Teachers and hobby clubs want a two-wheel robot car that pupils can build themselves and then program on a Raspberry Pi 4 Model B. It runs on classroom tables and floors, indoors, in ordinary dust and at room temperature. Pupils assemble it with a screwdriver and a small spanner, and never solder.

It must sense a wall ahead, objects off both front corners and a dark line on the floor. It must measure the travel of each wheel, show a short number and show coloured light. The forward sensor and the number display must pull off by hand. Four hobby servos with three-way 2.54 mm plugs must be able to connect. One switch must cut the battery.

The computer measures 85 x 56 mm. Its four 2.7 mm holes lie on 58 x 49 mm, 3.5 mm from the edges, and its 2 x 20 header has a 2.54 mm pitch. Its USB and network sockets must stay usable. Schools supply the cells: rechargeable AA, 1.2 V, 2 Ah.

The maker is a small educational electronics firm. It has its own assembly benches and printers, and regular suppliers for circuit boards, machining, sheet metal, castings, plastics, rubber, springs and catalogue parts.

| Target | Value |
|---|---|
| Yearly volume | 2,000 |
| Length x width x height | at most 170 x 130 x 110 mm |
| Mass with computer and cells | at most 600 g |
| Added sensors and servos | 100 g |
| Speed on the level | 0.2 to 0.5 m/s |
| Ramp, fully loaded | 1 in 10 |
| Turning on the spot | within a 280 mm circle |
| Wheel travel reading | steps of 12 mm or finer |
| Run time at 7 W average draw | 2 h |

---

I size everything for the heaviest car allowed: 600 g plus 100 g of additions, or 6.9 N. On the 1 in 10 ramp the slope takes 0.69 N. I allow 3% of the weight, 0.21 N, for rolling, so the wheels must push with 0.9 N, plus any drag of the third support.

**Boards that also carry**

The electronics need a board of roughly the car's own size. A separate frame, say a 3 mm acrylic plate of 124 x 80 mm, adds 35 g (12.4 x 8 x 0.3 cm x 1.19 g/cm³) and still leaves wires to run between decks. I let the circuit boards be the chassis instead: three 1.6 mm FR4 boards on M2.5 brass pillars, with the pillars also carrying the current. Four columns, each of two pillars, link the battery deck to the main board: switched battery, two grounds and the lamps' data. Four single pillars take 3.3 V and ground down to a small board under the nose and bring two line signals back. The price is bare live brass, so each cell holder gets a 3 A fuse.

Five cells hold 5 x 1.2 x 2 = 12 Wh, which is 1.7 h at 7 W. Six hold 14.4 Wh, or 2.06 h, and give 7.2 V, enough for a step-down converter to make the computer's 5.1 V. I would like them low, but the motor mounts stand only 28.6 mm apart, and a three-cell holder is 47 x 57 mm. Two holders therefore lie crosswise on the top deck, where the cells can be changed without tools.

The computer sits between the decks, face down, so that its header plugs straight into the main board. A single 8.5 mm socket would leave an 11 mm gap, and the USB sockets are 16 mm high. With a riser, the connectors stack to 8.5 + 8.5 + 2.5 = 19.5 mm, so 20 mm pillars fit and the USB sockets clear the board by 4 mm. They and the network socket stay usable from the rear, with 7.4 mm under the lowest plug's axis. Above the computer, 10 mm pillars leave room for the holders' screw ends, which hang 4.6 mm below the battery deck.

**Two driven wheels and a ball**

Steering comes from the difference between the wheels. The third support must roll in any direction. A swivel castor swings round at each reversal and nudges the nose aside; a ball doesn't. I use a 15 mm steel ball, 99.5 mm ahead of the axle. The cells' middle lies 35 mm ahead of the axle, and I estimate that 60% of the car's weight rests on the driven wheels, to be confirmed on scales. With the additions over the axle, each wheel carries (0.6 x 5.9 + 1.0) / 2 = 2.3 N on the level. With them over the nose, the ball carries 0.4 x 5.9 + 1.0 = 3.4 N. If the centre of mass is about 70 mm up, the ramp shifts 6.9 x 0.1 x 70 / 99.5 = 0.5 N between axle and ball, so I design for 2.6 N on each wheel and 4 N on the ball.

The ball slides in its cup. With a friction coefficient of about 0.2 that adds up to 0.2 x 4 = 0.8 N of drag, so the wheels must push with 1.7 N. The tyres are 65 mm across, so the ramp needs 1.7 x 32.5 / 2 = 28 N mm from each motor. The common plastic gearmotor with 1:120 gearing gives 40 N mm continuously and 170 N mm stalled, and runs free at 80 rpm on 6 V: 0.27 m/s. Its 1:48 version would run at 200 rpm, or 0.68 m/s, above the limit. Grip is worst when reversing uphill with the additions over the nose: the wheels then carry 3.5 - 0.5 = 3.0 N, and the tyres need a friction coefficient of 1.7 / 3.0 = 0.57. Clean rubber should give that on a dry floor, but dust may spoil it.

The driver chip limits each motor to 0.83 A, and a 0.35 A resettable fuse opens if a wheel is held.

**Counting the wheel's travel**

One turn covers 204 mm, so twenty slots give 10.2 mm a step. The slotted disc sits on the inner end of the gearmotor's double-ended shaft and runs through an optical fork soldered under the main board. This sets the height of the whole car: disc radius 12 mm, 1 mm of air and the fork's 2.5 mm floor put the board's underside 15.5 mm above the axle, at 48 mm. The beam then crosses the slots at radius 7.5 mm, where they are 1.2 mm wide.

The fork and the wheel's direction both depend on how the gearbox is held. Its mount is 5 mm aluminium, standing on edge under the board with a tongue in a slot and two M2.5 screws 15 mm apart. The 2.6 mm board holes leave 0.1 mm of play, so they let the wheel toe by at most 0.1 / 15, or 0.4 degrees. A stalled motor loads these screws with about 170 / 15 = 11 N. The load on the wheel bends the board with 2.6 x 34.7 = 90 N mm. Counting only the 13.4 mm of laminate left beside the slot and holes, that is 90 / (13.4 x 1.6² / 6) = 16 MPa, which is low for FR4, even tripled at a hole's edge: it breaks at about 350 MPa.

**Sensors and modules**

An ultrasonic module looks forward and a four-digit display faces left. Each has a 15 mm tab that pushes into a card edge socket, so it pulls off by hand. Reflective infrared sensors sit on the main board's cut front corners, and two more look down from the caster board. Ten coloured lamps have places on the battery deck, with the 3 A slide switch that cuts the pack; the lamps, fuses, converters and driver chip aren't modelled yet. Servos plug into a 3 x 4 angled header with its own 5 V converter, so a stalled servo doesn't pull down the computer's supply directly.

**How the pieces are made**

All boards are routed FR4 with soldered parts. Two wheels a car means 4,000 hubs and 4,000 discs a year, enough for moulds, so both are ABS with draft and with crush ribs that grip the shaft. The caster housing is moulded acetal, which slides well on steel and is springy enough to snap over the ball (1.5 x 3 x 0.35 / 8.1² = 2.4% strain, about 5% allowed). Tyres are pressed natural rubber, and the boots over the motor terminals pressed EPDM. The mounts are flat, so they are laser-cut, then drilled and tapped; one shape serves both sides. Gearmotors, holders, pillars, sockets, sensors, screws and the ball are bought.

The only cables are two leads from each motor, gripped by its boot and plugged in under the main board.

**Building and repairing it**

The maker does all soldering, motor leads included. Pupils need a cross-recess screwdriver and a small adjustable spanner, for 4 to 5.5 mm hexagons. The long pillars go on first, because the motors then cover two of their screws. The drives follow, screwed from above, then the caster, the riser and the computer, the short pillars, the battery deck, the wheels, the two modules and the cells. Wheels, modules and cells come off without touching the stack. To change a motor mount, the battery deck and computer must come off, because they cover its screws. I accept that in exchange for a short car.

**Against the brief**

- Volume, 2,000 a year: met; moulds for the repeated plastic and rubber pieces, and catalogue parts for most of the rest.
- Size: met, 153.6 x 118 x 98.8 mm over transducers, tyres and cells.
- Mass: met, about 490 g of 600 g, with 162 g in cells, 60 g in gearmotors and 47 g in the computer.
- Additions of 100 g: met as a load, since the sums above include them. To fix them there are four spare 2.7 mm holes in the main board and two of 2.2 mm in the caster board.
- Speed: met, 0.27 m/s free at 6 V. Fully loaded on the level, about 0.9 N of drag takes 15 of the 170 N mm and leaves about 0.25 m/s.
- Ramp: to be tested. The torque is there, 28 N mm needed against 40 N mm, but the grip in reverse depends on the floor. If the tyres slip, rollers in the ball's cup must cut its drag.
- Turning circle: met. The transducers' rims swing at 123 mm from the axle's middle, a 246 mm circle.
- Travel reading: met, 10.2 mm.
- Run time: probably missed with 2 Ah cells, to be tested. 2.06 h leaves only 3% in hand, and worn cells will fall short. At 1 A even new ones give less than their rated 2 Ah, so I expect a miss; schools must be asked for 2.5 Ah cells.

Weak spots remain. One fork per wheel can't tell direction, so the software must take that from its own command. When the car spins on the spot, one step is 10.2 / 51.5 rad, or 11 degrees. The corner sensors look out 49 mm above the floor and can miss lower objects, and reach only about 15 mm; longer-range ones must sit lower. The line sensors sit 9.8 mm up, and their contrast needs testing; taller stand-offs can bring them nearer their best distance, 2.5 mm. The caster's claws clear the floor by 2.8 mm, so the car is for smooth floors. A metal tool across the pillars can short the pack until the fuses open, so the live pillars still need insulating sleeves. I estimate that the pack sags to 5.8 V when both motors start, against the 5.4 V that the computer's converter needs; that too must be tested, and if it drops further the motors must start in turn.

design.py (build123d, millimetres) builds the pieces and their assembly, and ends with product, the parts list, where each made piece names the folder of its shop programs. Its other words: bodies: what moves as one, the first standing still; joins: how the copies of a body hold; joints: a tree, each at 0 in the pose drawn; holds_by: the pair that keeps a setting, or hand, or load; flexible: thin and springy; rolls: how it runs on the floor; cables: drawn only; order: each copy with the way it comes from, and how far; show: about six seconds of the product at work; along: threaded on before the wire is fixed; yearly: how many are made in a year; spec: the ratings, loads, sizes and flows of such a product; drives: what moves each axis. Part 1 of 2:

FILE: design.py
"""A two-wheel teaching robot for the Raspberry Pi. Three circuit boards on brass pillars are its chassis.

The nose points to -x and the robot's left side to -y. x = 0 lies on the computer's front mounting holes.
"""
import math

from build123d import *


UP = (Align.CENTER, Align.CENTER, Align.MIN)
DOWN = (Align.CENTER, Align.CENTER, Align.MAX)
SIDES = (-1, 1)  # left, right
DRAFT = 1

# Boards and contacts
BOARD = 1.6
PITCH = 2.54
PIN = 0.64  # square pin of a 2.54 header
PIN_HOLE = 1.0
LEAD = 0.5
LEAD_HOLE = 0.8
TAIL = 2.8  # of a lead, from the face that its part stands on
GRIP = 0.04

# Screws and pillars
M2, M25, M3 = 2, 2.5, 3
M25_PITCH = 0.45
M2_HOLE, M25_HOLE, M3_HOLE = 2.2, 2.7, 3.4
M25_CLOSE, M3_CLOSE = 2.6, 3.2  # where the screws set a wheel's place
PAN_HEADS = {M2: (4, 1.6), M25: (5, 2.1), M3: (5.6, 2.4)}  # ISO 7045: across, high
NUTS = {M2: (4, 1.6), M25: (5, 2), M3: (5.5, 2.4)}  # ISO 4032: across flats, high
LOCK_COLLAR = (4.7, 0.75)  # ISO 10511 M2.5: across, high
SUNK_HEAD, SUNK_RIM, SUNK_SCREW = (4.7, 1.5), 0.4, 8  # ISO 7046 M2.5: across, high
PILLAR_AF = 4.5
LONG_PILLAR, SHORT_PILLAR, CASTER_PILLAR = 20, 10, 23
PILLAR_THREAD, SHORT_PILLAR_THREAD, STUD = 7, 5.5, 6

# Raspberry Pi 4 B
PI_L, PI_W, PI_T, PI_R = 85, 56, 1.4, 3
PI_EDGE, PI_HOLES_X, PI_HOLES_Y = 3.5, 58, 49
STACK = [(x, side * PI_HOLES_Y / 2) for x in (0, PI_HOLES_X) for side in SIDES]
HEADER_AT = (PI_HOLES_X / 2, -PI_HOLES_Y / 2)
HEADER_N, HEADER_W, HEADER_BAR, HEADER_PIN = 20, 5, 2.5, 6
STRIP_H = 8.5  # 40-way socket and riser
STRIP_FOOT = 3.5
NET_Y, NET_L, NET_W, NET_H = 17.75, 21.3, 16, 13.5  # RJ45
USB3_Y, USB2_Y, USB_L, USB_W, USB_H = -1, -19, 17.5, 14.4, 16  # twin USB A
USB_LEVELS = (4.2, 12.6)
PORT_X = 84.3

# Heights of the stack
AXLE_X, AXLE_Z = 93.5, 32.5
MAIN_Z = 48
MAIN_TOP = MAIN_Z + BOARD
PI_Z = MAIN_TOP + LONG_PILLAR
BATTERY_Z = PI_Z + PI_T + SHORT_PILLAR
BATTERY_TOP = BATTERY_Z + BOARD
CASTER_Z = MAIN_Z - CASTER_PILLAR - BOARD

# Main board
MAIN_FRONT, MAIN_REAR, MAIN_HALF = -14, 102, 40
MAIN_CUT = 11.5  # front corners, at 45 degrees
TONGUE_X, TONGUE_HALF = -22, 10.2
SPARE_HOLES = [(x, side * y) for x, y in ((0.3, 16), (95.5, 27.5)) for side in SIDES]
SIDE_SOCKET_AT, FRONT_SOCKET_AT = (29.3, -34.7), (-15.2, 0)
EDGE_L, EDGE_W, EDGE_H, EDGE_DEPTH, EDGE_TAIL = 17.5, 8.4, 15, 7.5, 5.2  # card edge socket, 2 x 5 at 2.54
EDGE_SLOT = 6 * PITCH  # the standard slot ends one pitch beyond each end contact
EDGE_PINS = [(k * PITCH, row * PITCH) for row in SIDES for k in range(-2, 3)]
BUTTON_AT = (47, -34.8)
BUTTON_W, BUTTON_BODY, BUTTON_H, BUTTON_D, BUTTON_TRAVEL = 6, 3.5, 4.3, 3.5, 0.25
BUTTON_FEET = [(x, y) for y in (2.25, -2.25) for x in (-4, 4)]
SERVO_AT = (SIDE_SOCKET_AT[0], 30)
SERVO_PINS = [((k - 1.5) * PITCH, -row * PITCH) for k in range(4) for row in range(3)]
MOTOR_SOCKETS = [(x, side * y) for x, y in ((16, 13), (-3, 8.8)) for side in SIDES]  # the front pair is spare
PH_L, PH_W, PH_H, PH_BACK, PH_WALL = 7.6, 5.9, 4.8, 1.4, 0.6  # JST PH, side entry
PH_PINS = [(0, -1), (0, 1)]
PLUG_OUT = 2
SENSOR_L, SENSOR_W, SENSOR_BODY, SENSOR_H, LENS_D, LENS_X = 10.2, 5.8, 4, 5.6, 2.9, 1.8  # TCRT5000
SENSOR_PINS = [(x, y) for x in (-2.75, 2.75) for y in (-PITCH / 2, PITCH / 2)]  # anode, cathode, collector, emitter, seen on the lenses; the lamp is at -x
SENSOR_LEAD, SENSOR_SHIFT = 3.4, 1
FORK_L, FORK_W, FORK_H, FORK_GAP = 13, 6, 10.5, 5  # slotted optical switch ITR9608-F
FORK_BASE, FORK_BEAM = 2.5, 8  # its floor and its beam, from the board
FORK_PINS = [(-PITCH / 2, -5), (PITCH / 2, -5), (PITCH / 2, 5), (-PITCH / 2, 5)]  # anode, cathode, collector, emitter

# Battery board
BATTERY_FRONT, BATTERY_REAR, BATTERY_HALF, WAIST_HALF = -8.4, 112.4, 37, 29.3
EAR_HALF, EAR_BACK, STEP_X = 35.6, 0.8, 57
LAMP_X, LAMP_PITCH, LAMP_EAR_Y, LAMP_REAR = -5.4, 7, 30.8, (108.4, 33.4)
LAMPS = [(LAMP_X, -LAMP_EAR_Y), *[(LAMP_X, (k - 2.5) * LAMP_PITCH) for k in range(6)], (LAMP_X, LAMP_EAR_Y), LAMP_REAR, (LAMP_REAR[0], -LAMP_REAR[1])]
HOLDERS_X = (29, 88)
HOLDER_W, HOLDER_L, HOLDER_H, HOLDER_R, HOLDER_END = 46.6, 56.6, 15.5, 6.5, 1.6
HOLDER_INNER = HOLDER_L / 2 - HOLDER_END
CELL_D, CELL_L, CELL_TIP, CELL_PITCH, CELL_Z = 14.3, 50.3, 1.2, 15, 9  # AA
CELLS = [(-CELL_PITCH, 1), (0, -1), (CELL_PITCH, 1)]  # place, and the way that the plus pole points
CONTACT, LINK, WIRE = 0.6, 0.3, 0.7
# The holder's conical springs nest as they close. At 1.85 N/mm they press this cell with 8 N, and the shortest AA cell (49.2) with 6 N
SPRING_FREE, SPRING_TURNS, SPRING_ROOT_R, SPRING_TIP_R = 6.5, 3.5, 4.8, 2
SPRING_FITTED = 2 * HOLDER_INNER - CONTACT - LINK - CELL_L
EYELETS = [(0, -1, 7, 3.6), (CELL_PITCH, -1, 5, 1.8), (CELL_PITCH, 1, 7, 3.6), (-CELL_PITCH, 1, 5, 1.8)]  # x, end, flare, bore
HOLDER_PINS = [(-CELL_PITCH, HOLDER_INNER - 0.5), (12.8 - CELL_PITCH, HOLDER_INNER - 0.5)]  # plus, minus
RETURN_START = (CELL_PITCH, -HOLDER_PINS[1][1])  # a bare wire runs from here, under the tray, to the minus pin
HOLDER_FLOOR = CELL_Z - CELL_D / 2
HOLDER_HOLE, HOLDER_SINK = 3.5, 5.6  # the holder's two countersunk fixing holes, under its outer cells
HOLDER_SCREWS = [(x + side * CELL_PITCH, 0) for x in HOLDERS_X for side in SIDES]
SUNK_Z = HOLDER_FLOOR - (HOLDER_SINK - SUNK_HEAD[0]) / 2 + SUNK_RIM
SWITCH_AT = (74, 32.7)
SWITCH_L, SWITCH_W, SWITCH_H, SWITCH_TRAVEL = 12.7, 6.9, 8, 4
SWITCH_LEVER = (4, 3, 4)
SWITCH_PINS = [(-4.7, 0), (0, 0), (4.7, 0)]
SWITCH_HOLE = 1.6

# Caster
CASTER_X, CASTER_SPAN = -6, 40
CASTER_FRONT, CASTER_REAR, CASTER_HALF, CASTER_NOSE_R = -21.3, 16.2, 24.8, 13
CASTER_POSTS = [(CASTER_X, side * CASTER_SPAN / 2) for side in SIDES]
SIGNAL_POSTS = [(12.8, side * 5) for side in SIDES]  # they carry the two line signals
LINE_SENSORS = [(7.5, side * 6.2) for side in SIDES]
LINE_STAND = 8
CASTER_SPARE_HOLES = [(12.8, side * 15.6) for side in SIDES]
BALL_D, BALL_PLAY = 15, 0.2
FLANGE_TOP, FLANGE_T, FLANGE_R, FLANGE_EAR = CASTER_Z - BALL_D / 2, 3, 10.4, 5.3  # heights from the ball's centre
BARREL_R, SLEEVE_D, SLEEVE_GRIP = 10.3, 4, 0.1  # a brass sleeve in each ear takes the screw's load
CUP_R, CUP_ANGLE, CUP_WALL, CUP_LAND, SEAT_ARM, SEAT_T = BALL_D / 2 + 0.05, 45, 2.2, 0.5, 2, 3  # the cup that the ball turns in
SEAT_Z, SEAT_R = CUP_R * math.cos(math.radians(CUP_ANGLE)), CUP_R * math.sin(math.radians(CUP_ANGLE)) + CUP_LAND
CLAW_W, CLAW_TAPER, CLAW_BACK, CLAW_TIP, BARB_Z, BARB_R = 5.8, 3, 4, -4.7, -2.8, 7.15  # flanks and back taper, in degrees

# Plug-in modules: y = 0 is the socket's mouth
TAB_W = 15  # the card for a 2 x 5 edge socket at 2.54
DISPLAY_BOARD_L, DISPLAY_BOARD_H = 34, 14
DISPLAY_AT = (-3.2, 6.7)
DISPLAY_L, DISPLAY_W, DISPLAY_H, DISPLAY_FILM, DIGIT_PITCH = 24, 10.4, 6.1, 0.3, 5.9
DISPLAY_PINS = [(row * (2.5 - k) * PITCH, row * 1.5 * PITCH) for row in SIDES for k in range(6)]
SONAR_L, SONAR_LOW, SONAR_HIGH = 46, 1.3, 23.3
SONAR_MID = (SONAR_LOW + SONAR_HIGH) / 2
CANS = [(side * 13, SONAR_MID) for side in SIDES]
CAN_D, CAN_H, CAN_RIM, CAN_RECESS = 16, 11.6, 1.3, 0.8
CAN_WINDOW = CAN_D + 0.6
CAN_PINS = [(-5, 0), (5, 0)]
SONAR_SCREWS = [(side * 20.4, SONAR_MID + 8.2) for side in SIDES]
SONAR_HOLES = SONAR_SCREWS + [(x, 2 * SONAR_MID - y) for x, y in SONAR_SCREWS]

# TT gearmotor: the shaft is z, the mounting face z = 0, the motor lies toward -x
GEARBOX_Y = 19.3
GEARBOX_REAR, GEARBOX_FRONT, GEARBOX_W, GEARBOX_T = 11.3, -26.3, 22.5, 18.8
LUG_X, PEG_X, PEG_D, PEG_H, PEG_HOLE = 14, -11, 4, 2, 4.1  # the peg locates the gearbox in its mount
BOLT_X, BOLT_SPAN = -20.5, 17.5
NECK_END, NECK_D, NECK_FLATS = -37.5, 21.6, 17
MOTOR_END, MOTOR_D, MOTOR_FLATS, MOTOR_BOSS = -47.6, 20, 15.1, 1.5
TERMINALS = [(side * 1.5, -4.9) for side in SIDES]  # from the motor's axis
SHAFT_D, SHAFT_FLATS, SHAFT_OUT, FLATS_L = 5.4, 3.7, 9, 8.5
SOCKET_PLAY, SOCKET_DRAFT, SOCKET_LEAD = 0.1, 0.6, 0.3
RIB_R, RIB_CRUSH, RIB_LEAD = 0.35, 0.12, 0.6  # four crush ribs stand in the clear bore and grip the shaft
BOOT_WALL, BOOT_STRETCH, BOOT_STEP = 0.9, 0.55, 2.5
WIRE_D, BOOT_HOLE = 1.1, 1  # the boot grips its two leads
BOOT_END = MOTOR_END - MOTOR_BOSS - 0.2
SNOUT_L, SNOUT_ROOT, SNOUT_TIP = 3.6, (14, 7.6), (7, 3.4)

# Motor mount: x runs rearward from the gearbox's cross holes, y up from the axle
MOUNT_T, MOUNT_LOW, MOUNT_HIGH = 5, 12, MAIN_Z - AXLE_Z
MOUNT_FRONT, MOUNT_LEG, MOUNT_REAR, MOUNT_LUG, MOUNT_CUT = -13, -7.5, 14, 9, 9
MOUNT_WINDOW, MOUNT_WINDOW_R = (7, 8), 2.5
KEY_X, KEY_L, KEY_H = -2.5, 7, 1.4  # its tongue, which enters a slot in the main board
KEY_SLOT = (KEY_L + 1.4, MOUNT_T + 0.3, 1)  # long, wide, radius
MOUNT_SCREW_X, MOUNT_THREAD, MOUNT_DRILL = (-10, 5), 5.6, 7
MOUNT_OUTLINE = [(MOUNT_FRONT, MOUNT_HIGH, 0), (KEY_X - KEY_L / 2, MOUNT_HIGH, 0), (KEY_X - KEY_L / 2, MOUNT_HIGH + KEY_H, 0.5), (KEY_X + KEY_L / 2, MOUNT_HIGH + KEY_H, 0.5),
                 (KEY_X + KEY_L / 2, MOUNT_HIGH, 0), (MOUNT_REAR, MOUNT_HIGH, 0), (MOUNT_REAR, MOUNT_CUT - MOUNT_LOW, 2), (MOUNT_REAR - MOUNT_CUT, -MOUNT_LOW, 2),
                 (MOUNT_LEG, -MOUNT_LOW, 1), (MOUNT_LEG, MOUNT_HIGH - MOUNT_LUG, 2.5), (MOUNT_FRONT, MOUNT_HIGH - MOUNT_LUG, 1)]  # clockwise
MOUNTS = [(AXLE_X + BOLT_X, side * (GEARBOX_Y - MOUNT_T / 2)) for side in SIDES]
MOUNT_SCREWS = [(x + along, y) for x, y in MOUNTS for along in MOUNT_SCREW_X]
KEY_SLOTS = [(x + KEY_X, y) for x, y in MOUNTS]

# Encoder disc: its face is flush with the shaft's inner end, and its rim runs 1 clear of the fork's floor
DISC_D, DISC_T = 24, 3
DISC_Y = GEARBOX_Y - SHAFT_OUT + DISC_T / 2
DISC_HUB_D, DISC_HUB_L = 8, FLATS_L - DISC_T  # the hub covers the flats and stops on their shoulder
SLOTS, SLOT_FROM, SLOT_TO = 20, 6.2, 10.4  # the beam passes at radius 7.5

# Wheels: z points outward from the middle plane
WHEEL_Y, WHEEL_W, TYRE_D = 51.5, 15, 65
TYRE_WALL, TYRE_HOLLOW, TYRE_STRETCH, TREAD_DEPTH, TREAD_BLOCKS = 2.6, 2.8, 0.6, 0.7, 40
TREAD_GROOVES = [(1.1, 0.7), (3.9, 0.9)]  # from the middle, wide
RIM_D, RIM_WALL, RIM_RING = 54, 1.7, 23.2
BAND_H, BAND_W = 1.1, WHEEL_W - 2 * TYRE_WALL  # keeps the tyre's beads apart
WEB_Z, WEB_T, WEB_R = 4.8, 2, 21.8
CAP_R, CAP_Z, DIMPLE_R, DIMPLE_DEPTH = 8, 6.2, 1.6, 0.3
HOLES, HOLE_D, HOLE_CIRCLE, HOLE_TURN, COLLAR_WALL, COLLAR_Z = 8, 8.2, 15.4, 6, 1.2, 0.6
GUSSET_T, GUSSET_Z = 1.2, -6  # ribs from the boss to the holes' collars
BOSS_D, BOSS_CORE, SOCKET_DEPTH = 8.6, 3.3, 8
SHAFT_END_Z = GEARBOX_Y + GEARBOX_T + SHAFT_OUT - WHEEL_Y
BOSS_Z = SHAFT_END_Z - SOCKET_DEPTH

# Seats of the parts that stand on the boards
FLIP = Rot(180, 0, 0)
SIDE_SEAT = Pos(*SIDE_SOCKET_AT, MAIN_TOP)
FRONT_SEAT = Pos(*FRONT_SOCKET_AT, MAIN_TOP) * Rot(0, 0, -90)
IN_SOCKET = Pos(0, BOARD / 2, EDGE_H) * Rot(90, 0, 0)
FORK_SEATS = [Pos(AXLE_X, side * DISC_Y, MAIN_Z) * FLIP for side in SIDES]
MOTOR_SEATS = [Pos(x, y, MAIN_Z) * FLIP for x, y in MOTOR_SOCKETS]
LINE_SEATS = [Pos(x, y, CASTER_Z) * Rot(0, 0, 90) * FLIP for x, y in LINE_SENSORS]
CORNER_SEATS = [Pos(MAIN_FRONT + MAIN_CUT / 2, side * (MAIN_HALF - MAIN_CUT / 2), MAIN_Z + BOARD / 2) * Rot(0, 0, -90 - side * 45) * Rot(90, 0, 0) * Pos(-side * SENSOR_SHIFT, 0) for side in SIDES]
DRIVE_SEATS = [Pos(AXLE_X, side * GEARBOX_Y, AXLE_Z) * Rot(-side * 90, 0, 0) for side in SIDES]
WHEEL_SEATS = [Pos(AXLE_X, side * WHEEL_Y, AXLE_Z) * Rot(-side * 90, 0, 0) for side in SIDES]
HEADER_PINS = [((k - (HEADER_N - 1) / 2) * PITCH, row * PITCH / 2) for k in range(HEADER_N) for row in (1, -1)]  # in the order of their numbers


def spots(seats, pins):
    """Where the pins of the parts on these seats meet their board."""
    return [tuple((seat * Pos(*pin)).position)[:2] for seat in seats for pin in pins]


def block(x0, x1, y0, y1, z0, z1):
    """A box between two corners."""
    with BuildPart(mode=Mode.PRIVATE) as box:
        with Locations(((x0 + x1) / 2, (y0 + y1) / 2, (z0 + z1) / 2)):
            Box(abs(x1 - x0), abs(y1 - y0), abs(z1 - z0))
    return box.part


def rounded_outline(corners):
    """A face through corners (x, y, radius)."""
    with BuildSketch(mode=Mode.PRIVATE) as outline:
        with BuildLine():
            Polyline(*[c[:2] for c in corners], close=True)
        make_face()
        for x, y, radius in corners:
            if radius:
                fillet(outline.vertices().sort_by_distance((x, y, 0))[0], radius)
    return outline.sketch


def both_sides(corners):
    """The left half's corners, from front to rear, and their mirror images."""
    return corners + [(x, -y, r) for x, y, r in reversed(corners)]


def flatted(d, flats, corner=0):
    """A circle with two flats across y."""
    with BuildSketch(mode=Mode.PRIVATE) as section:
        Circle(d / 2)
        Rectangle(2 * d, flats, mode=Mode.INTERSECT)
        if corner:
            fillet(section.vertices(), corner)
    return section.sketch


def slope(length, angle=DRAFT):
    return length * math.tan(math.radians(angle))


# ---------------------------------------------------------------- circuit boards

def bare_board(corners, holes, key_slots=()):
    """Routed laminate with its holes, given as (diameter, places)."""
    with BuildPart() as board:
        with BuildSketch():
            add(rounded_outline(corners))
            for d, places in holes:
                with Locations(*places):
                    Circle(d / 2, mode=Mode.SUBTRACT)
            for at in key_slots:
                with Locations(at):
                    RectangleRounded(*KEY_SLOT, mode=Mode.SUBTRACT)
        extrude(amount=BOARD, dir=(0, 0, 1))
    return board.part


def make_main_board():
    corners = both_sides([(TONGUE_X, -TONGUE_HALF, 2), (MAIN_FRONT, -TONGUE_HALF, 1), (MAIN_FRONT, MAIN_CUT - MAIN_HALF, 3),
                          (MAIN_FRONT + MAIN_CUT, -MAIN_HALF, 3), (MAIN_REAR, -MAIN_HALF, 3)])
    return bare_board(corners, [(M25_HOLE, STACK + CASTER_POSTS + SIGNAL_POSTS + SPARE_HOLES), (M25_CLOSE, MOUNT_SCREWS),
                                (PIN_HOLE, spots([SIDE_SEAT, FRONT_SEAT], EDGE_PINS) + spots([Pos(*SERVO_AT)], SERVO_PINS)),
                                (LEAD_HOLE, spots(FORK_SEATS, FORK_PINS) + spots(MOTOR_SEATS, PH_PINS))], KEY_SLOTS)


def make_battery_board():
    corners = both_sides([(BATTERY_FRONT, -EAR_HALF, 4.4), (EAR_BACK, -EAR_HALF, 4.4), (EAR_BACK, -WAIST_HALF, 1),
                          (STEP_X, -WAIST_HALF, 3), (STEP_X, -BATTERY_HALF, 4), (BATTERY_REAR, -BATTERY_HALF, 3.5)])
    return bare_board(corners, [(M25_HOLE, STACK), (M3_HOLE, HOLDER_SCREWS), (PIN_HOLE, spots([Pos(x, 0) for x in HOLDERS_X], HOLDER_PINS)),
                                (SWITCH_HOLE, spots([Pos(*SWITCH_AT)], SWITCH_PINS))])


def make_caster_board():
    corners = both_sides([(CASTER_FRONT, -CASTER_HALF, CASTER_NOSE_R), (CASTER_REAR, -CASTER_HALF, 2)])
    return bare_board(corners, [(M25_HOLE, CASTER_POSTS + SIGNAL_POSTS), (M2_HOLE, CASTER_SPARE_HOLES), (LEAD_HOLE, spots(LINE_SEATS, SENSOR_PINS))])


def module_outline(length, low, high, radius):
    """A module's board, with the tab for a 2 x 5 card edge socket."""
    right = [(TAB_W / 2, -EDGE_DEPTH, 0.8), (TAB_W / 2, low, 0.6), (length / 2, low, radius), (length / 2, high, radius)]
    return right + [(-x, y, r) for x, y, r in reversed(right)]


def make_display_board():
    return bare_board(module_outline(DISPLAY_BOARD_L, 0.7, DISPLAY_BOARD_H, 2.5), [(LEAD_HOLE, spots([Pos(*DISPLAY_AT)], DISPLAY_PINS))])


def make_ultrasonic_board():
    return bare_board(module_outline(SONAR_L, SONAR_LOW, SONAR_HIGH, 1.5), [(M2_HOLE, SONAR_HOLES), (PIN_HOLE, spots([Pos(*c) for c in CANS], CAN_PINS))])


def make_ultrasonic_face_plate():
    corners = [(side * SONAR_L / 2, y, 1.5) for side, y in ((-1, SONAR_LOW), (1, SONAR_LOW), (1, SONAR_HIGH), (-1, SONAR_HIGH))]
    return bare_board(corners, [(M2_HOLE, SONAR_HOLES), (CAN_WINDOW, CANS)])


# ---------------------------------------------------------------- wheels and drives

def shaft_socket(top, depth):
    """The bore for the TT gearmotor's 5.4 x 3.7 shaft: its flats drive, its ribs grip, and its lower mouth has a lead-in."""
    rib, out = depth - SOCKET_LEAD - RIB_LEAD - 0.2, RIB_R - RIB_CRUSH
    mouth, rib_end = SOCKET_PLAY + 2 * slope(depth - SOCKET_LEAD, SOCKET_DRAFT), RIB_R - slope(rib, SOCKET_DRAFT)
    with BuildPart(mode=Mode.PRIVATE) as bore:
        for rise, play in ((0, mouth + 2 * SOCKET_LEAD), (SOCKET_LEAD, mouth), (depth, SOCKET_PLAY)):
            with BuildSketch(Plane.XY.offset(top - depth + rise)):
                add(flatted(SHAFT_D + play, SHAFT_FLATS + play))
        loft(ruled=True)
        with Locations(*[(side * x, side * y, top - rib) for x, y in ((SHAFT_D / 2 + out, 0), (0, SHAFT_FLATS / 2 + out)) for side in SIDES]):
            Cone(rib_end, RIB_R, rib, align=UP, mode=Mode.SUBTRACT)
            Cone(RIB_R / 5, rib_end, RIB_LEAD, align=DOWN, mode=Mode.SUBTRACT)
    return bore.part


def hub_holes():
    """The eight lightening holes, drafted from the outer face."""
    length = WHEEL_W / 2 - COLLAR_Z
    with BuildPart(mode=Mode.PRIVATE) as holes:
        with Locations((0, 0, COLLAR_Z)), PolarLocations(HOLE_CIRCLE, HOLES):
            Cone(HOLE_D / 2 - slope(WEB_Z - COLLAR_Z), HOLE_D / 2 + slope(WHEEL_W / 2 - WEB_Z), length, align=UP)
    return holes.part


def hub_gusset():
    """A drafted rib along +x, from the boss to a collar."""
    inner, outer, root = BOSS_D / 2 - 0.5, HOLE_CIRCLE - HOLE_D / 2 - COLLAR_WALL / 2, WEB_Z - WEB_T / 4
    half, tip = GUSSET_T / 2, GUSSET_T / 2 - slope(root - GUSSET_Z, SOCKET_DRAFT)
    with BuildPart(mode=Mode.PRIVATE) as gusset:
        with BuildSketch(Plane.XZ):
            Polygon((inner, root), (inner, GUSSET_Z), (outer, COLLAR_Z + 1), (outer, root), align=None)
        extrude(amount=GUSSET_T, both=True)
        with BuildSketch(Plane.YZ):
            Polygon((-half, root), (-tip, GUSSET_Z), (tip, GUSSET_Z), (half, root), align=None)
        extrude(amount=outer, mode=Mode.INTERSECT)
    return gusset.part


def make_wheel_hub():
    r, half, under = RIM_D / 2, WHEEL_W / 2, WEB_Z - WEB_T
    ring_under, band = half - WEB_T, BAND_W / 2
    boss_root = BOSS_D / 2 + slope(CAP_Z - WEB_T - BOSS_Z)
    outside = [(0, CAP_Z - DIMPLE_DEPTH, 0), (DIMPLE_R, CAP_Z, 0), (CAP_R - 1, CAP_Z, 2), (CAP_R + 0.6, WEB_Z, 1), (WEB_R, WEB_Z, 1), (RIM_RING, half, 1.2), (r - slope(TYRE_WALL), half, 0.8), (r, band, 0),
               (r + BAND_H - slope(band), band - 0.6, 0), (r + BAND_H, 0, 0), (r + BAND_H - slope(band), 0.6 - band, 0), (r, -band, 0), (r - slope(TYRE_WALL), -half, 0.5)]
    inside = [(r - RIM_WALL, -half, 0.4), (r - RIM_WALL - slope(half + ring_under), ring_under, 0.4), (RIM_RING + 0.8, ring_under, 0.4), (WEB_R + 0.9, under, 1),
              (CAP_R, under, 1), (CAP_R - 1.6, CAP_Z - WEB_T, 0.6), (boss_root, CAP_Z - WEB_T, 0.6), (BOSS_D / 2, BOSS_Z, 0.4), (0, BOSS_Z, 0)]
    collar = HOLE_D / 2 + COLLAR_WALL
    with BuildPart() as hub:
        with BuildSketch(Plane.XZ):
            add(rounded_outline(outside + inside))
        revolve(axis=Axis.Z)
        with Locations((0, 0, COLLAR_Z)), PolarLocations(HOLE_CIRCLE, HOLES):
            Cone(collar - slope(under - COLLAR_Z), collar, under - COLLAR_Z, align=UP)
        with PolarLocations(0, HOLES):
            add(hub_gusset())
        add(hub_holes(), mode=Mode.SUBTRACT)
        add(shaft_socket(SHAFT_END_Z, SOCKET_DEPTH), mode=Mode.SUBTRACT)
        with Locations((0, 0, SHAFT_END_Z)):  # cored beyond the shaft's end
            Cone(BOSS_CORE / 2, BOSS_CORE / 2 - slope(CAP_Z - WEB_T - SHAFT_END_Z), CAP_Z - WEB_T - SHAFT_END_Z, align=UP, mode=Mode.SUBTRACT)
    return hub.part


def make_tyre():
    r, half, bead = TYRE_D / 2, WHEEL_W / 2, RIM_D / 2 - TYRE_STRETCH
    floor = r - TREAD_DEPTH
    (inner_groove, _), (outer_groove, _) = TREAD_GROOVES
    upper = [(bead + TYRE_HOLLOW, BAND_W / 2, 1), (bead, BAND_W / 2, 0.4), (bead, half - 0.3, 0.4), (r - 3, half + 0.05, 6), (r - 0.4, half - 0.2, 1.7), (r, outer_groove - 1, 0)]
    with BuildPart(mode=Mode.PRIVATE) as shoulder_groove:
        with BuildSketch(Plane.XZ):
            Polygon((floor, outer_groove), (r + 1, outer_groove), (r + 1, half + 1), (floor - 1.4, half + 1), (floor - 0.3, half - 1.6), align=None)
        extrude(amount=0.6, both=True)
        mirror(about=Plane.XY)
    with BuildPart() as tyre:
        with BuildSketch(Plane.XZ):
            add(rounded_outline(both_sides([(x, -z, radius) for x, z, radius in upper])))  # hollow under the tread
            for z, wide in TREAD_GROOVES:
                with Locations((r, z), (r, -z)):
                    Rectangle(2 * TREAD_DEPTH, wide, mode=Mode.SUBTRACT)
        revolve(axis=Axis.Z)
        with PolarLocations(0, TREAD_BLOCKS):
            add(shoulder_groove.part, mode=Mode.SUBTRACT)
        for side in SIDES:  # notches across the two ribs, in turn
            with Locations((0, 0, side * (inner_groove + outer_groove) / 2)), PolarLocations(r + 0.2, TREAD_BLOCKS // 2, side * 180 / TREAD_BLOCKS):
                Box(2 * TREAD_DEPTH, 0.8, outer_groove - inner_groove, mode=Mode.SUBTRACT)
    return tyre.part


def make_encoder_disc():
    inner, outer = (slope(r, 90 / SLOTS) for r in (SLOT_FROM, SLOT_TO))  # slots and bars are equally wide
    with BuildPart() as disc:
        with BuildSketch(Plane.XZ):
            add(rounded_outline([(0, DISC_T, 0), (0, -DISC_HUB_L, 0), (DISC_HUB_D / 2 - slope(DISC_HUB_L), -DISC_HUB_L, 0), (DISC_HUB_D / 2, 0, 0.5),
                                 (DISC_D / 2 - slope(DISC_T), 0, 0), (DISC_D / 2, DISC_T, 0)]))
        revolve(axis=Axis.Z)
        with BuildSketch():
            with PolarLocations(0, SLOTS, 180 / SLOTS):
                add(rounded_outline([(SLOT_FROM, -inner, 0.3), (SLOT_TO, -outer, 0.3), (SLOT_TO, outer, 0.3), (SLOT_FROM, inner, 0.3)]))
        extrude(amount=DISC_T, mode=Mode.SUBTRACT)
        add(shaft_socket(DISC_T, FLATS_L), mode=Mode.SUBTRACT)
    return disc.part


def make_motor_mount():
    with BuildPart() as mount:
        with BuildSketch():
            add(rounded_outline(MOUNT_OUTLINE))
            RectangleRounded(*MOUNT_WINDOW, MOUNT_WINDOW_R, mode=Mode.SUBTRACT)
            with GridLocations(0, BOLT_SPAN, 1, 2):  # TT gearmotor's cross holes
                Circle(M3_CLOSE / 2, mode=Mode.SUBTRACT)
            with Locations((PEG_X - BOLT_X, 0)):  # and its peg
                Circle(PEG_HOLE / 2, mode=Mode.SUBTRACT)
        extrude(amount=MOUNT_T / 2, both=True)
        with Locations(Plane.XZ.offset(-MOUNT_HIGH)), Locations(*[(x, 0) for x in MOUNT_SCREW_X]):
            Cylinder(M25 / 2, MOUNT_THREAD, align=UP, mode=Mode.SUBTRACT)
            Cylinder((M25 - M25_PITCH) / 2, MOUNT_DRILL, align=UP, mode=Mode.SUBTRACT)
    return mount.part


def boot_body(wall):
    """The gearbox's neck and the motor with a wall round them; less than none gives the boot's room, which they stretch."""
    neck = flatted(NECK_D + 2 * wall, NECK_FLATS + 2 * wall, 3 + wall)
    can = flatted(MOTOR_D + 2 * wall, MOTOR_FLATS + 2 * wall, 3 + wall)
    with BuildPart(mode=Mode.PRIVATE) as body:
        for x, section in ((GEARBOX_FRONT, neck), (NECK_END, neck), (NECK_END - BOOT_STEP, can), (BOOT_END - max(wall, 0), can)):
            with BuildSketch(Plane.YZ.offset(x)):
                add(section)
        loft(ruled=True)
        fillet(body.faces().sort_by(Axis.X)[0].edges(), 1.4 + wall)
    return body.part


def boot_snout():
    """It leads the wires out and takes their pull off the terminals."""
    inner_edge = TERMINALS[0][1] - SNOUT_TIP[1] / 2
    with BuildPart(mode=Mode.PRIVATE) as snout:
        for x, (tall, wide), z in ((BOOT_END, SNOUT_ROOT, inner_edge - 0.4), (BOOT_END - SNOUT_L, SNOUT_TIP, inner_edge)):
            with BuildSketch(Plane.YZ.offset(x)):
                with Locations((0, z + wide / 2)):
                    RectangleRounded(tall, wide, 0.45 * wide)
        loft()
    return snout.part


def lead_holes():
    with BuildPart(mode=Mode.PRIVATE) as holes:
        with Locations(Plane.YZ.offset(BOOT_END + 0.5)), Locations(*TERMINALS):
            Cylinder(BOOT_HOLE / 2, SNOUT_L + 0.5, align=DOWN)
    return holes.part


def make_motor_boot():
    with BuildPart() as boot:
        add(boot_body(BOOT_WALL))
        add(boot_snout())
        add(boot_body(-BOOT_STRETCH), mode=Mode.SUBTRACT)
        add(lead_holes(), mode=Mode.SUBTRACT)
    return boot.part


def make_gearmotor_gearbox():
    mid = GEARBOX_T / 2
    with BuildPart() as box:
        add(block(GEARBOX_FRONT, GEARBOX_REAR, -GEARBOX_W / 2, GEARBOX_W / 2, 0, GEARBOX_T))
        fillet(box.edges().filter_by(Axis.Z).group_by(Axis.X)[-1], 4.5)
        fillet([e for e in box.edges().filter_by(Plane.XY) if e.center().X > GEARBOX_FRONT + 1], 0.9)
        with BuildSketch(Plane.XY.offset(mid)):  # the seam between the case's halves
            Rectangle(-2 * GEARBOX_FRONT, 2 * GEARBOX_W)
            add(rounded_outline(both_sides([(GEARBOX_FRONT, 0.2 - GEARBOX_W / 2, 0), (GEARBOX_REAR - 0.2, 0.2 - GEARBOX_W / 2, 4.3)])), mode=Mode.SUBTRACT)
        extrude(amount=0.15, both=True, mode=Mode.SUBTRACT)
        with BuildSketch(Plane.YZ.offset(GEARBOX_FRONT)):
            with Locations((0, mid)):
                add(flatted(NECK_D, NECK_FLATS, 3))
        extrude(amount=NECK_END - GEARBOX_FRONT)
        with BuildSketch(Plane.XY.offset(mid)):
            with Locations((LUG_X - 1, 0)):
                RectangleRounded(6.4, 5, 1)
            with Locations((LUG_X - 0.3, 0)):
                Circle(1.3, mode=Mode.SUBTRACT)
        extrude(amount=1.3, both=True)
        with Locations((0, 0, GEARBOX_T)):
            Cylinder(3.8, 0.4, align=UP)  # bearing ring
        with Locations((PEG_X, 0)):
            Cylinder(PEG_D / 2, PEG_H, align=DOWN)
        chamfer(box.edges().group_by(Axis.Z)[0], 0.4)
        with Locations((BOLT_X, 0)), GridLocations(0, BOLT_SPAN, 1, 2):
            Cylinder(3.1 / 2, GEARBOX_T, align=UP, mode=Mode.SUBTRACT)
        Cylinder(SHAFT_D / 2 + 0.05, 3 * GEARBOX_T, mode=Mode.SUBTRACT)
    return box.part


def make_gearmotor_motor():
    with BuildPart() as motor:
        with BuildSketch(Plane.YZ.offset(NECK_END)):
            add(flatted(MOTOR_D, MOTOR_FLATS, 3))
        extrude(amount=MOTOR_END - NECK_END)
        with Locations(Plane.YZ.offset(MOTOR_END)):
            Cylinder(3.2, MOTOR_BOSS, align=DOWN)  # rear bush
            with Locations(*TERMINALS):
                Box(0.4, 1.6, MOTOR_BOSS, align=DOWN)
    return motor.part


def make_gearmotor_shaft():
    with BuildPart() as shaft:
        with Locations((0, 0, -SHAFT_OUT)):
            Cylinder(SHAFT_D / 2, GEARBOX_T + 2 * SHAFT_OUT, align=UP)
        chamfer(shaft.edges().filter_by(GeomType.CIRCLE), 0.3)
        with Locations((0, 0, -SHAFT_OUT), (0, 0, GEARBOX_T + SHAFT_OUT - FLATS_L)), GridLocations(0, SHAFT_FLATS + 2, 1, 2):  # flats, clear of the journals
            Box(SHAFT_D, 2, FLATS_L, align=UP, mode=Mode.SUBTRACT)
    return shaft.part


# ---------------------------------------------------------------- caster

def claw_wedge(start=0):
    """The room of one claw, along +x from start: it narrows toward the tip."""
    less, half, end = slope(SEAT_Z - CLAW_TIP, CLAW_TAPER), CLAW_W / 2, BARREL_R + 1
    with BuildPart(mode=Mode.PRIVATE) as wedge:
        with BuildSketch(Plane.XZ):
            Polygon((start, SEAT_Z), (start + less, CLAW_TIP), (end, CLAW_TIP), (end, SEAT_Z), align=None)
        extrude(amount=CLAW_W, both=True)
        with BuildSketch(Plane.YZ):
            Polygon((-half, SEAT_Z), (less - half, CLAW_TIP), (half - less, CLAW_TIP), (half, SEAT_Z), align=None)
        extrude(amount=end, mode=Mode.INTERSECT)
    return wedge.part


def make_caster_housing():
    under, bore, knee, crown = FLANGE_TOP - FLANGE_T, BALL_D / 2 + BALL_PLAY, BARB_Z + 1.2, CUP_R + CUP_WALL
    outer = lambda z: BARREL_R - slope(under - z)
    inner = lambda z: bore + slope(z - knee, DRAFT / 2)
    ear = CASTER_SPAN / 2
    lean = math.asin((FLANGE_R - FLANGE_EAR) / ear)
    flank = [(FLANGE_R * math.cos(lean), FLANGE_R * math.sin(lean)), (FLANGE_EAR * math.cos(lean), ear + FLANGE_EAR * math.sin(lean))]
    with BuildPart(mode=Mode.PRIVATE) as claw:
        with BuildSketch(Plane.XZ):  # the barb wraps the ball past its equator, behind a lead-in
            Polygon((inner(SEAT_Z), SEAT_Z), (bore, knee), (BARB_R, BARB_Z), (BARB_R + 0.8, CLAW_TIP),
                    (outer(SEAT_Z) - slope(SEAT_Z - CLAW_TIP, CLAW_BACK), CLAW_TIP), (outer(SEAT_Z), SEAT_Z), align=None)
        revolve(axis=Axis.Z)
        add(claw_wedge(1), mode=Mode.INTERSECT)
    with BuildPart() as housing:
        with BuildSketch(Plane.XY.offset(FLANGE_TOP)):
            with BuildLine():
                CenterArc((0, 0), FLANGE_R, 0, math.degrees(lean))
                Line(*flank)
                CenterArc((0, ear), FLANGE_EAR, math.degrees(lean), 90 - math.degrees(lean))
                mirror(about=Plane.YZ)
                mirror(about=Plane.XZ)
            make_face()
        extrude(amount=FLANGE_T, dir=(0, 0, -1))
        with Locations((0, 0, SEAT_Z)):
            Cone(outer(SEAT_Z), BARREL_R, under - SEAT_Z, align=UP)
            Cone(inner(SEAT_Z), inner(FLANGE_TOP), FLANGE_TOP - SEAT_Z, align=UP, mode=Mode.SUBTRACT)
        with BuildSketch(Plane.XY.offset(SEAT_Z)):  # a cross between the claws carries the cup
            for turn in (45, -45):
                Rectangle(2 * bore + 1, SEAT_ARM, rotation=turn)
        extrude(amount=SEAT_T)
        with BuildSketch(Plane.XZ):
            add(rounded_outline([(0, SEAT_Z, 0), (SEAT_R, SEAT_Z, 0), (SEAT_R - slope(crown - SEAT_Z, CLAW_TAPER), crown, 4), (0, crown, 0)]))
        revolve(axis=Axis.Z)
        Sphere(CUP_R, mode=Mode.SUBTRACT)
        with PolarLocations(0, 4):
            add(claw.part)
        with Locations((0, 0, under)), GridLocations(0, CASTER_SPAN, 1, 2):
            Cylinder((SLEEVE_D - SLEEVE_GRIP) / 2, FLANGE_T, align=UP, mode=Mode.SUBTRACT)
            with Locations((0, 0, FLANGE_T)):  # lead-in for the sleeve
                Cone((SLEEVE_D - SLEEVE_GRIP) / 2, SLEEVE_D / 2 + 0.3, 0.4, align=DOWN, mode=Mode.SUBTRACT)
    return housing.part


def make_caster_sleeve():
    with BuildPart() as sleeve:
        Cylinder(SLEEVE_D / 2, FLANGE_T, align=DOWN)
        Cylinder(M25_HOLE / 2, FLANGE_T, align=DOWN, mode=Mode.SUBTRACT)
    return sleeve.part


def make_caster_ball():
    with BuildPart() as ball:
        Sphere(BALL_D / 2)
    return ball.part


# ---------------------------------------------------------------- screws and pillars

def cross_recess(across, top, deep):
    with BuildPart(mode=Mode.PRIVATE) as recess:
        for turn in (0, 90):
            with BuildSketch(Plane.XZ.rotated((0, 0, turn))):
                Polygon((-0.28 * across, top), (-0.08 * across, top - deep), (0.08 * across, top - deep), (0.28 * across, top), align=None)
            extrude(amount=0.06 * across, both=True)
    return recess.part


def pan_screw(d, length):
    across, high = PAN_HEADS[d]
    with BuildPart() as screw:
        with BuildSketch(Plane.XZ):
            with BuildLine():
                Polyline((0.2 * across, high), (0, high), (0, -length), (0.38 * d, -length), (d / 2, 0.12 * d - length), (d / 2, 0), (across / 2, 0), (across / 2, 0.42 * high))
                RadiusArc((across / 2, 0.42 * high), (0.2 * across, high), -0.5 * across)
            make_face()
        revolve(axis=Axis.Z)
        add(cross_recess(across, high, 0.7 * high), mode=Mode.SUBTRACT)
    return screw.part


def make_holder_screw():
    across, high = SUNK_HEAD
    with BuildPart() as screw:
        with BuildSketch(Plane.XZ):
            Polygon((0, 0), (0, -SUNK_SCREW), (0.38 * M25, -SUNK_SCREW), (M25 / 2, 0.12 * M25 - SUNK_SCREW), (M25 / 2, -high), (across / 2, -SUNK_RIM), (across / 2, 0), align=None)
        revolve(axis=Axis.Z)
        add(cross_recess(across, 0, high), mode=Mode.SUBTRACT)
    return screw.part


def hexagon(flats, high):
    """A hexagon with turned ends."""
    with BuildPart(mode=Mode.PRIVATE) as bar:
        Cylinder(0.59 * flats, high, align=UP)
        chamfer(bar.edges().filter_by(GeomType.CIRCLE), 0.08 * flats)
        with BuildSketch():
            RegularPolygon(flats / 2, 6, major_radius=False)
        extrude(amount=high, mode=Mode.INTERSECT)
    return bar.part


def nut(d):
    with BuildPart() as part:
        add(hexagon(*NUTS[d]))
        Cylinder(d / 2, NUTS[d][1], align=UP, mode=Mode.SUBTRACT)
    return part.part


def make_holder_nut():
    across, high = LOCK_COLLAR
    with BuildPart() as part:
        add(nut(M25))
        with Locations((0, 0, NUTS[M25][1])):  # the collar that holds the nylon ring
            Cone(across / 2 - 0.1, 2, high, align=UP)
            Cylinder(M25 / 2, high, align=UP, mode=Mode.SUBTRACT)
    return part.part


def pillar(length):
    with BuildPart() as part:
        add(hexagon(PILLAR_AF, length))
        with Locations((0, 0, 0), (0, 0, length - PILLAR_THREAD)):
            Cylinder(M25 / 2, PILLAR_THREAD, align=UP, mode=Mode.SUBTRACT)
    return part.part


def make_short_pillar():
    with BuildPart() as part:
        add(hexagon(PILLAR_AF, SHORT_PILLAR))
        with Locations((0, 0, SHORT_PILLAR)):
            Cylinder(M25 / 2, SHORT_PILLAR_THREAD, align=DOWN, mode=Mode.SUBTRACT)
        Cylinder(M25 / 2, STUD, align=DOWN)
        chamfer(part.edges().group_by(Axis.Z)[0], 0.3)
    return part.part


# ---------------------------------------------------------------- cells and their holders

def make_cell():
    with BuildPart() as cell:
        Cylinder(CELL_D / 2, CELL_L - CELL_TIP, align=UP)
        chamfer(cell.edges().filter_by(GeomType.CIRCLE), 0.5, 0.4)
        Cylinder(2.55, CELL_L, align=UP)
    return cell.part


def end_wall(x, end, y):
    """A place on a cell's axis at one end of the holder, with z pointing outward."""
    return Pos(x, end * y, CELL_Z) * Rot(-end * 90, 0, 0)


def holder_links():
    """The springs' seats, the links from cell to cell, and the two solder pins"""
    plus, minus = HOLDER_PINS
    with BuildPart(mode=Mode.PRIVATE) as links:
        with Locations(*[end_wall(x, -way, HOLDER_INNER) for x, way in CELLS]):
            Cylinder(5, LINK, align=DOWN)
        for x, end in ((-CELL_PITCH / 2, -1), (CELL_PITCH / 2, 1)):
            with Locations(end_wall(x, end, HOLDER_INNER)):
                Box(CELL_PITCH - 4, 1.2, LINK, align=DOWN)
        for x, end in ((-CELL_PITCH, 1), (CELL_PITCH, -1)):
            add(block(x - 0.6, x + 0.6, end * HOLDER_INNER, end * (HOLDER_INNER - LINK), 2.2, CELL_Z - 2))
        for run in ([(*plus, 3.4), (*plus, -TAIL)], [(*RETURN_START, 3.4), (*RETURN_START, 0.55), (*minus, 0.55), (*minus, -TAIL)]):
            with BuildLine() as path:
                FilletPolyline(*run, radius=0.5) if len(run) > 2 else Line(*run)
            with BuildSketch(Plane.XY.offset(run[0][2])):
                with Locations(run[0][:2]):
                    Circle(WIRE / 2)
            sweep(path=path.line)
    return links.part

def make_holder_tray():
    half, floor, cradle = HOLDER_W / 2, HOLDER_FLOOR, CELL_D / 2 + 0.15
    plus, minus = HOLDER_PINS
    with BuildPart(mode=Mode.PRIVATE) as side_wall:
        with BuildSketch(Plane.XZ):  # its lip curls over the cell
            with Locations((CELL_PITCH, CELL_Z)):
                Circle(half - CELL_PITCH)
            with Locations((CELL_PITCH, 0)):
                Rectangle(half - CELL_PITCH, CELL_Z, align=Align.MIN)
            with Locations((CELL_PITCH, CELL_Z)):
                Circle(cradle, mode=Mode.SUBTRACT)
            Polygon((CELL_PITCH + 4, 0), (half + 1, 0), (half + 1, CELL_Z + 9), (CELL_PITCH + 4, CELL_Z + 4), align=None, mode=Mode.INTERSECT)
        extrude(amount=HOLDER_INNER, both=True)
        with BuildSketch(Plane.YZ):  # finger notch in the middle, a slit at each end
            add(rounded_outline([(-HOLDER_INNER, 0, 0), (0, 0, 0), (0, 7, 0), (-6, 7, 1), (-6, 14.4, 3), (2.4 - HOLDER_INNER, 14.4, 2.5), (2.4 - HOLDER_INNER, 8.5, 1), (-HOLDER_INNER, 8.5, 1)]))
            mirror(about=Plane.YZ)
        extrude(amount=HOLDER_W, both=True, mode=Mode.INTERSECT)
        mirror(about=Plane.YZ)
    with BuildPart() as tray:
        with BuildSketch(Plane.XZ):
            add(rounded_outline([(-half, 0, 0), (half, 0, 0), (half, HOLDER_H, HOLDER_R), (-half, HOLDER_H, HOLDER_R)]))
        extrude(amount=HOLDER_L / 2, both=True)
        add(block(-half, half, -HOLDER_INNER, HOLDER_INNER, floor, HOLDER_H), mode=Mode.SUBTRACT)
        add(side_wall.part)
        with GridLocations(CELL_PITCH, 0, 2, 1):  # ribs between the cells
            Box(1, 2 * HOLDER_INNER, 4, align=UP)
        with Locations((0, 0, CELL_Z + 1)), GridLocations(CELL_PITCH, 2 * HOLDER_INNER, 2, 2):  # and on the end walls
            Box(1, 3, HOLDER_H - CELL_Z - 1.5, align=UP)
        with Locations(*[end_wall(x, end, HOLDER_L / 2) for x, _ in CELLS for end in SIDES]):
            Cylinder(4.3, 0.5, align=DOWN, mode=Mode.SUBTRACT)
            Cylinder(1.2, HOLDER_END, align=DOWN, mode=Mode.SUBTRACT)
        for x, end, _, bore in EYELETS:
            with Locations(end_wall(x, end, HOLDER_L / 2)):
                Cylinder(bore / 2 + 0.3, HOLDER_END, align=DOWN, mode=Mode.SUBTRACT)
        with Locations(*[end_wall(side * CELL_PITCH / 2, end, HOLDER_L / 2) for side in SIDES for end in SIDES]):
            Box(1.5, 7, 1.2, align=DOWN, mode=Mode.SUBTRACT)
        with Locations((0, 0, floor)), GridLocations(2 * CELL_PITCH, 0, 2, 1):
            Cylinder(HOLDER_HOLE / 2, floor, align=DOWN, mode=Mode.SUBTRACT)
            Cone(HOLDER_HOLE / 2, HOLDER_SINK / 2, (HOLDER_SINK - HOLDER_HOLE) / 2, align=DOWN, mode=Mode.SUBTRACT)
        with Locations(plus, minus, RETURN_START):
            Cylinder(WIRE / 2 + 0.1, floor, align=UP, mode=Mode.SUBTRACT)
        with BuildSketch():  # groove for the return wire
            SlotCenterPoint(((RETURN_START[0] + minus[0]) / 2, 0), minus, WIRE + 0.4)
        extrude(amount=1.3, mode=Mode.SUBTRACT)
    return tray.part


def holder_spring():
    """A conical spring on its seat, closed by the cell from SPRING_FREE to SPRING_FITTED."""
    rise, inward = SPRING_FITTED - WIRE + GRIP, SPRING_ROOT_R - SPRING_TIP_R
    with BuildPart(mode=Mode.PRIVATE) as spring:
        with BuildLine() as coil:
            Helix(math.hypot(rise, inward) / SPRING_TURNS, rise, SPRING_ROOT_R, center=(0, 0, LINK + WIRE / 2 + 0.02), cone_angle=-math.degrees(math.atan2(inward, rise)))
        with BuildSketch(Plane(coil.line @ 0, z_dir=coil.line % 0)):
            RegularPolygon(WIRE / 2, 8)
        sweep(is_frenet=True)
    return spring.part


def make_holder_contacts():
    wall = HOLDER_END - 0.5
    with BuildPart() as contacts:
        for x, end, flare, bore in EYELETS:
            with BuildPart(mode=Mode.PRIVATE) as eyelet:
                with Locations((0, 0, wall)):
                    Cylinder(flare / 2, 0.6, align=UP)
                    fillet(eyelet.edges().group_by(Axis.Z)[-1], 0.4)
                    with PolarLocations(flare / 2, 8):  # the flare splits into petals
                        Box(flare - bore - 1, 0.3, 2, mode=Mode.SUBTRACT)
                Cylinder(bore / 2 + 0.3, wall, align=UP)
                Cylinder(bore / 2, HOLDER_END + 1, align=UP, mode=Mode.SUBTRACT)
                Cylinder(3.1, CONTACT + 0.4, align=DOWN)
                with Locations((0, 0, -CONTACT)):  # the plus pole seats in the dished head
                    Cone(2.95, 2.6, 0.4, align=DOWN, mode=Mode.SUBTRACT)
            with Locations(end_wall(x, end, HOLDER_INNER)):
                add(eyelet.part)
        add(holder_links())
        with Locations(*[end_wall(x, -way, HOLDER_INNER) * FLIP for x, way in CELLS]):
            add(holder_spring())
    return contacts.part


# ---------------------------------------------------------------- computer: z = 0 is its component face

def make_pi_board():
    with BuildPart() as board:
        with BuildSketch():
            with Locations((PI_L / 2 - PI_EDGE, 0)):
                RectangleRounded(PI_L, PI_W, PI_R)
            with Locations(*STACK):
                Circle(M25_HOLE / 2, mode=Mode.SUBTRACT)
        extrude(amount=-PI_T)
    return board.part


def make_pi_ports():
    with BuildPart() as ports:
        add(block(PORT_X - NET_L, PORT_X, NET_Y - NET_W / 2, NET_Y + NET_W / 2, 0, NET_H))
        with BuildSketch(Plane.XZ.offset(-NET_Y)):  # the shield's flaps, folded over its sides and mitred
            with Locations((PORT_X - NET_L, NET_H)):
                Polygon((0, -0.4), (0, -NET_H), (3.6, -NET_H), (3.6, -3.3), align=None)
                Polygon((0.4, 0), (3.9, -2.8), (11.4, -2.8), (13.8, 0), align=None)
        extrude(amount=NET_W / 2 + 0.25, both=True)
        add(block(PORT_X - 14, PORT_X, NET_Y - 6.6, NET_Y + 6.6, 1, NET_H - 2), mode=Mode.SUBTRACT)
        for y in (USB3_Y, USB2_Y):
            add(block(PORT_X - USB_L, PORT_X - 0.6, y - USB_W / 2 + 0.6, y + USB_W / 2 - 0.6, 0, USB_H - 0.4))
            add(block(PORT_X - 0.6, PORT_X - 0.2, y - USB_W / 2, y + USB_W / 2, 1.8, USB_H - 1.2))  # flared lips, open at the corners
            add(block(PORT_X - 0.6, PORT_X - 0.2, y - USB_W / 2 + 1.2, y + USB_W / 2 - 1.2, 0.8, USB_H))
            with Locations(*[(PORT_X - 4.5, y, z) for z in USB_LEVELS]):
                Box(9, 12.5, 5.1, mode=Mode.SUBTRACT)
        for x, wide in ((7.7, 9), (22.5, 6.6), (36, 6.6)):  # USB C and two micro HDMI
            with BuildSketch(Plane.XZ.offset(PI_W / 2 + 1.2)):
                with Locations((x, 1.6)):
                    RectangleRounded(wide, 3.2, 1)
                    RectangleRounded(wide - 0.7, 2.5, 0.7, mode=Mode.SUBTRACT)
            extrude(amount=-7.4)
        add(block(18.2, 33.2, -3, 12, 0, 2.4))  # processor's lid
        add(block(3.2, 13.8, 8, 21, 0, 1.6))  # radio's can
        add(block(-1.7, 9.7, -6, 6, -PI_T - 1.4, -PI_T))  # card slot
    return ports.part


def usb_tongues(y):
    with BuildPart() as tongues:
        for z in USB_LEVELS:
            with Locations((PORT_X - 4.9, y, z + 1.1)):
                Box(8.2, 11.1, 1.9)
            with Locations((PORT_X - 8.5, y, z)):
                Box(1, 12.5 + GRIP, 5.1 + GRIP)
    return tongues.part


def make_pi_usb3_tongues():
    with BuildPart() as tongues:
        add(usb_tongues(USB3_Y))
        with Locations(*[(PORT_X - 0.8, USB3_Y, z + 0.15) for z in USB_LEVELS]), GridLocations(0, 2, 1, 5):  # pockets of the five front contacts
            Box(4, 1.1, 1.6, mode=Mode.SUBTRACT)
    return tongues.part


def make_pi_plastics():
    x, y = HEADER_AT[0], -HEADER_AT[1]
    with BuildPart() as plastics:
        add(block(PORT_X - 14, PORT_X - 0.3, NET_Y - 6.6, NET_Y + 6.6, 1, NET_H - 2))
        add(block(PORT_X - 13, PORT_X, NET_Y - 5.9, NET_Y + 5.9, 3.8, NET_H - 2.8), mode=Mode.SUBTRACT)
        add(block(PORT_X - 13, PORT_X, NET_Y - 3, NET_Y + 3, 1.6, 3.8), mode=Mode.SUBTRACT)
        add(usb_tongues(USB2_Y))
        with Locations((x, y)):
            Box(HEADER_N * PITCH, HEADER_W, HEADER_BAR, align=UP)
        add(block(36.5, 46.5, -3, 12, 0, 1))  # memory
        add(block(52, 60, -8, 0, 0, 1))  # USB controller
        add(block(52, 58, 7, 13, 0, 1))  # network chip
        add(block(-0.8, 1.8, -11, 11, 0, 5.5))  # display socket
        add(block(41.7, 44.3, -27.5, -5.5, 0, 5.5))  # camera socket
        add(block(47, 54, -PI_W / 2, -15.5, 0, 6))  # audio jack
        with Locations(Pos(50.5, -PI_W / 2, 3) * Rot(90, 0, 0)):
            Cylinder(3, 2.5, align=UP)
            Cylinder(1.8, 20, mode=Mode.SUBTRACT)
        add(block(-6, -1.7, -5.5, 5.5, -PI_T - 1.1, -PI_T - 0.3))  # memory card
        with Locations((10, 15, -PI_T), (47, 17, -PI_T), (40, -8, -PI_T)), GridLocations(2.6, 2.2, 3, 2):  # small parts on the back
            Box(1.6, 0.8, 0.6, align=DOWN)
    return plastics.part


def make_pi_pins():
    x, y = HEADER_AT[0], -HEADER_AT[1]
    header = [(x + dx, y + dy) for dx, dy in HEADER_PINS]
    ports = [(px, py + k * 2.3) for py in (USB3_Y, USB2_Y) for px in (68, 70.6) for k in (-1.5, -0.5, 0.5, 1.5)]
    ports += [(px, NET_Y + k * PITCH) for px in (64.5, 67) for k in (-2, -1, 0, 1, 2)] + [(74, NET_Y + side * 7.7) for side in SIDES]
    with BuildPart() as pins:
        with Locations(*[(px, py, HEADER_BAR) for px, py in header]):
            Box(PIN, PIN, HEADER_PIN, align=UP)
        with Locations(*[(px, py, -PI_T) for px, py in header + ports]):  # soldered tails
            Cone(0.25, 0.7, 1.6, align=DOWN)
        with Locations((PORT_X - 6, NET_Y, NET_H - 2.8)), GridLocations(0, 1.02, 1, 8):  # the network socket's eight contacts
            Box(9, 0.45, 0.6, align=DOWN)
    return pins.part


# ---------------------------------------------------------------- sockets, switches and sensors

def make_header_strip():
    """Body of the 40-way socket and of its riser."""
    with BuildPart() as strip:
        Box(HEADER_N * PITCH, HEADER_W, STRIP_H, align=UP)
        with Locations(*[(x, y, STRIP_H) for x, y in HEADER_PINS]):
            Box(PIN - GRIP, PIN - GRIP, HEADER_PIN + 0.5, align=DOWN, mode=Mode.SUBTRACT)
        with GridLocations(PITCH, HEADER_W, HEADER_N, 2):  # flux reliefs
            Box(1.3, 0.8, 0.9, align=UP, mode=Mode.SUBTRACT)
    return strip.part


def make_header_foot():
    with BuildPart() as foot:
        add(block(-PIN / 2, PIN / 2, HEADER_W / 2 - 0.4, STRIP_FOOT, 0, 0.3))
    return foot.part


def make_riser_pins():
    with BuildPart() as pins:
        with Locations(*HEADER_PINS):
            Box(PIN, PIN, HEADER_PIN, align=DOWN)
    return pins.part


def make_edge_socket():
    with BuildPart() as socket:
        Box(EDGE_L, EDGE_W, EDGE_H, align=UP)
        chamfer(socket.edges().filter_by(Axis.Z), 0.4)
        with GridLocations(0, EDGE_W, 1, 2):  # sunk flanks between the end posts
            Box(EDGE_L - 3.4, 0.6, EDGE_H, align=UP, mode=Mode.SUBTRACT)
        with GridLocations(EDGE_L, 0, 2, 1):
            Box(3, EDGE_W - 3, 0.6, align=UP, mode=Mode.SUBTRACT)
        with Locations((0, 0, EDGE_H)):
            Box(EDGE_SLOT, BOARD - GRIP, EDGE_DEPTH, align=DOWN, mode=Mode.SUBTRACT)
        with BuildSketch(Plane.XY.offset(EDGE_H)):
            Rectangle(EDGE_SLOT + 1.2, BOARD + 1.2)
        extrude(amount=-0.65, taper=45, mode=Mode.SUBTRACT)
        add(make_edge_socket_pins(), mode=Mode.SUBTRACT)
    return socket.part


def make_edge_socket_pins():
    with BuildPart() as pins:
        with Locations(*EDGE_PINS):
            Cylinder(PIN / 2, 2 * EDGE_TAIL)
    return pins.part


def make_servo_header():
    with BuildPart() as body:
        add(block(-2 * PITCH, 2 * PITCH, 1.5, 1.5 + HEADER_BAR, 0, 3 * PITCH))
        with Locations(*[(x, 0, PITCH / 2 - y) for x, y in SERVO_PINS]):
            Box(PIN - GRIP, 20, PIN - GRIP, mode=Mode.SUBTRACT)
    return body.part


def servo_pin(row):
    """An angled pin: row 0 is ground, 1 is 5 V and 2 the pulse."""
    y, z = -row * PITCH, (row + 0.5) * PITCH
    with BuildPart() as pin:
        add(block(-PIN / 2, PIN / 2, y - PIN / 2, y + PIN / 2, -TAIL, z + PIN / 2))
        add(block(-PIN / 2, PIN / 2, y, 1.5 + HEADER_BAR + HEADER_PIN, z - PIN / 2, z + PIN / 2))
    return pin.part


def make_motor_socket():
    mouth, inner = PH_L - PH_BACK, PH_W / 2 - PH_WALL
    with BuildPart() as socket:
        add(block(-PH_BACK, mouth, -PH_W / 2, PH_W / 2, 0, PH_H))
        add(block(1.2, mouth, -inner, inner, PH_WALL, PH_H - PH_WALL), mode=Mode.SUBTRACT)
        add(block(2.5, mouth, -0.6, 0.6, PH_H / 2, PH_H), mode=Mode.SUBTRACT)  # keyway
        with Locations(*PH_PINS):
            Cylinder(LEAD / 2, TAIL, align=DOWN)
    return socket.part


def make_motor_plug():
    mouth, inner = PH_L - PH_BACK, PH_W / 2 - PH_WALL + GRIP / 2
    with BuildPart() as plug:
        add(block(1.2, mouth + PLUG_OUT, -inner, inner, PH_WALL - GRIP / 2, PH_H - PH_WALL + GRIP / 2))
        add(block(mouth + 1, mouth + PLUG_OUT, -PH_W / 2, PH_W / 2, PH_WALL - GRIP / 2, PH_H))  # finger grip
        add(block(2.8, mouth + 1, -0.5, 0.5, PH_H / 2, PH_H))  # key
    return plug.part
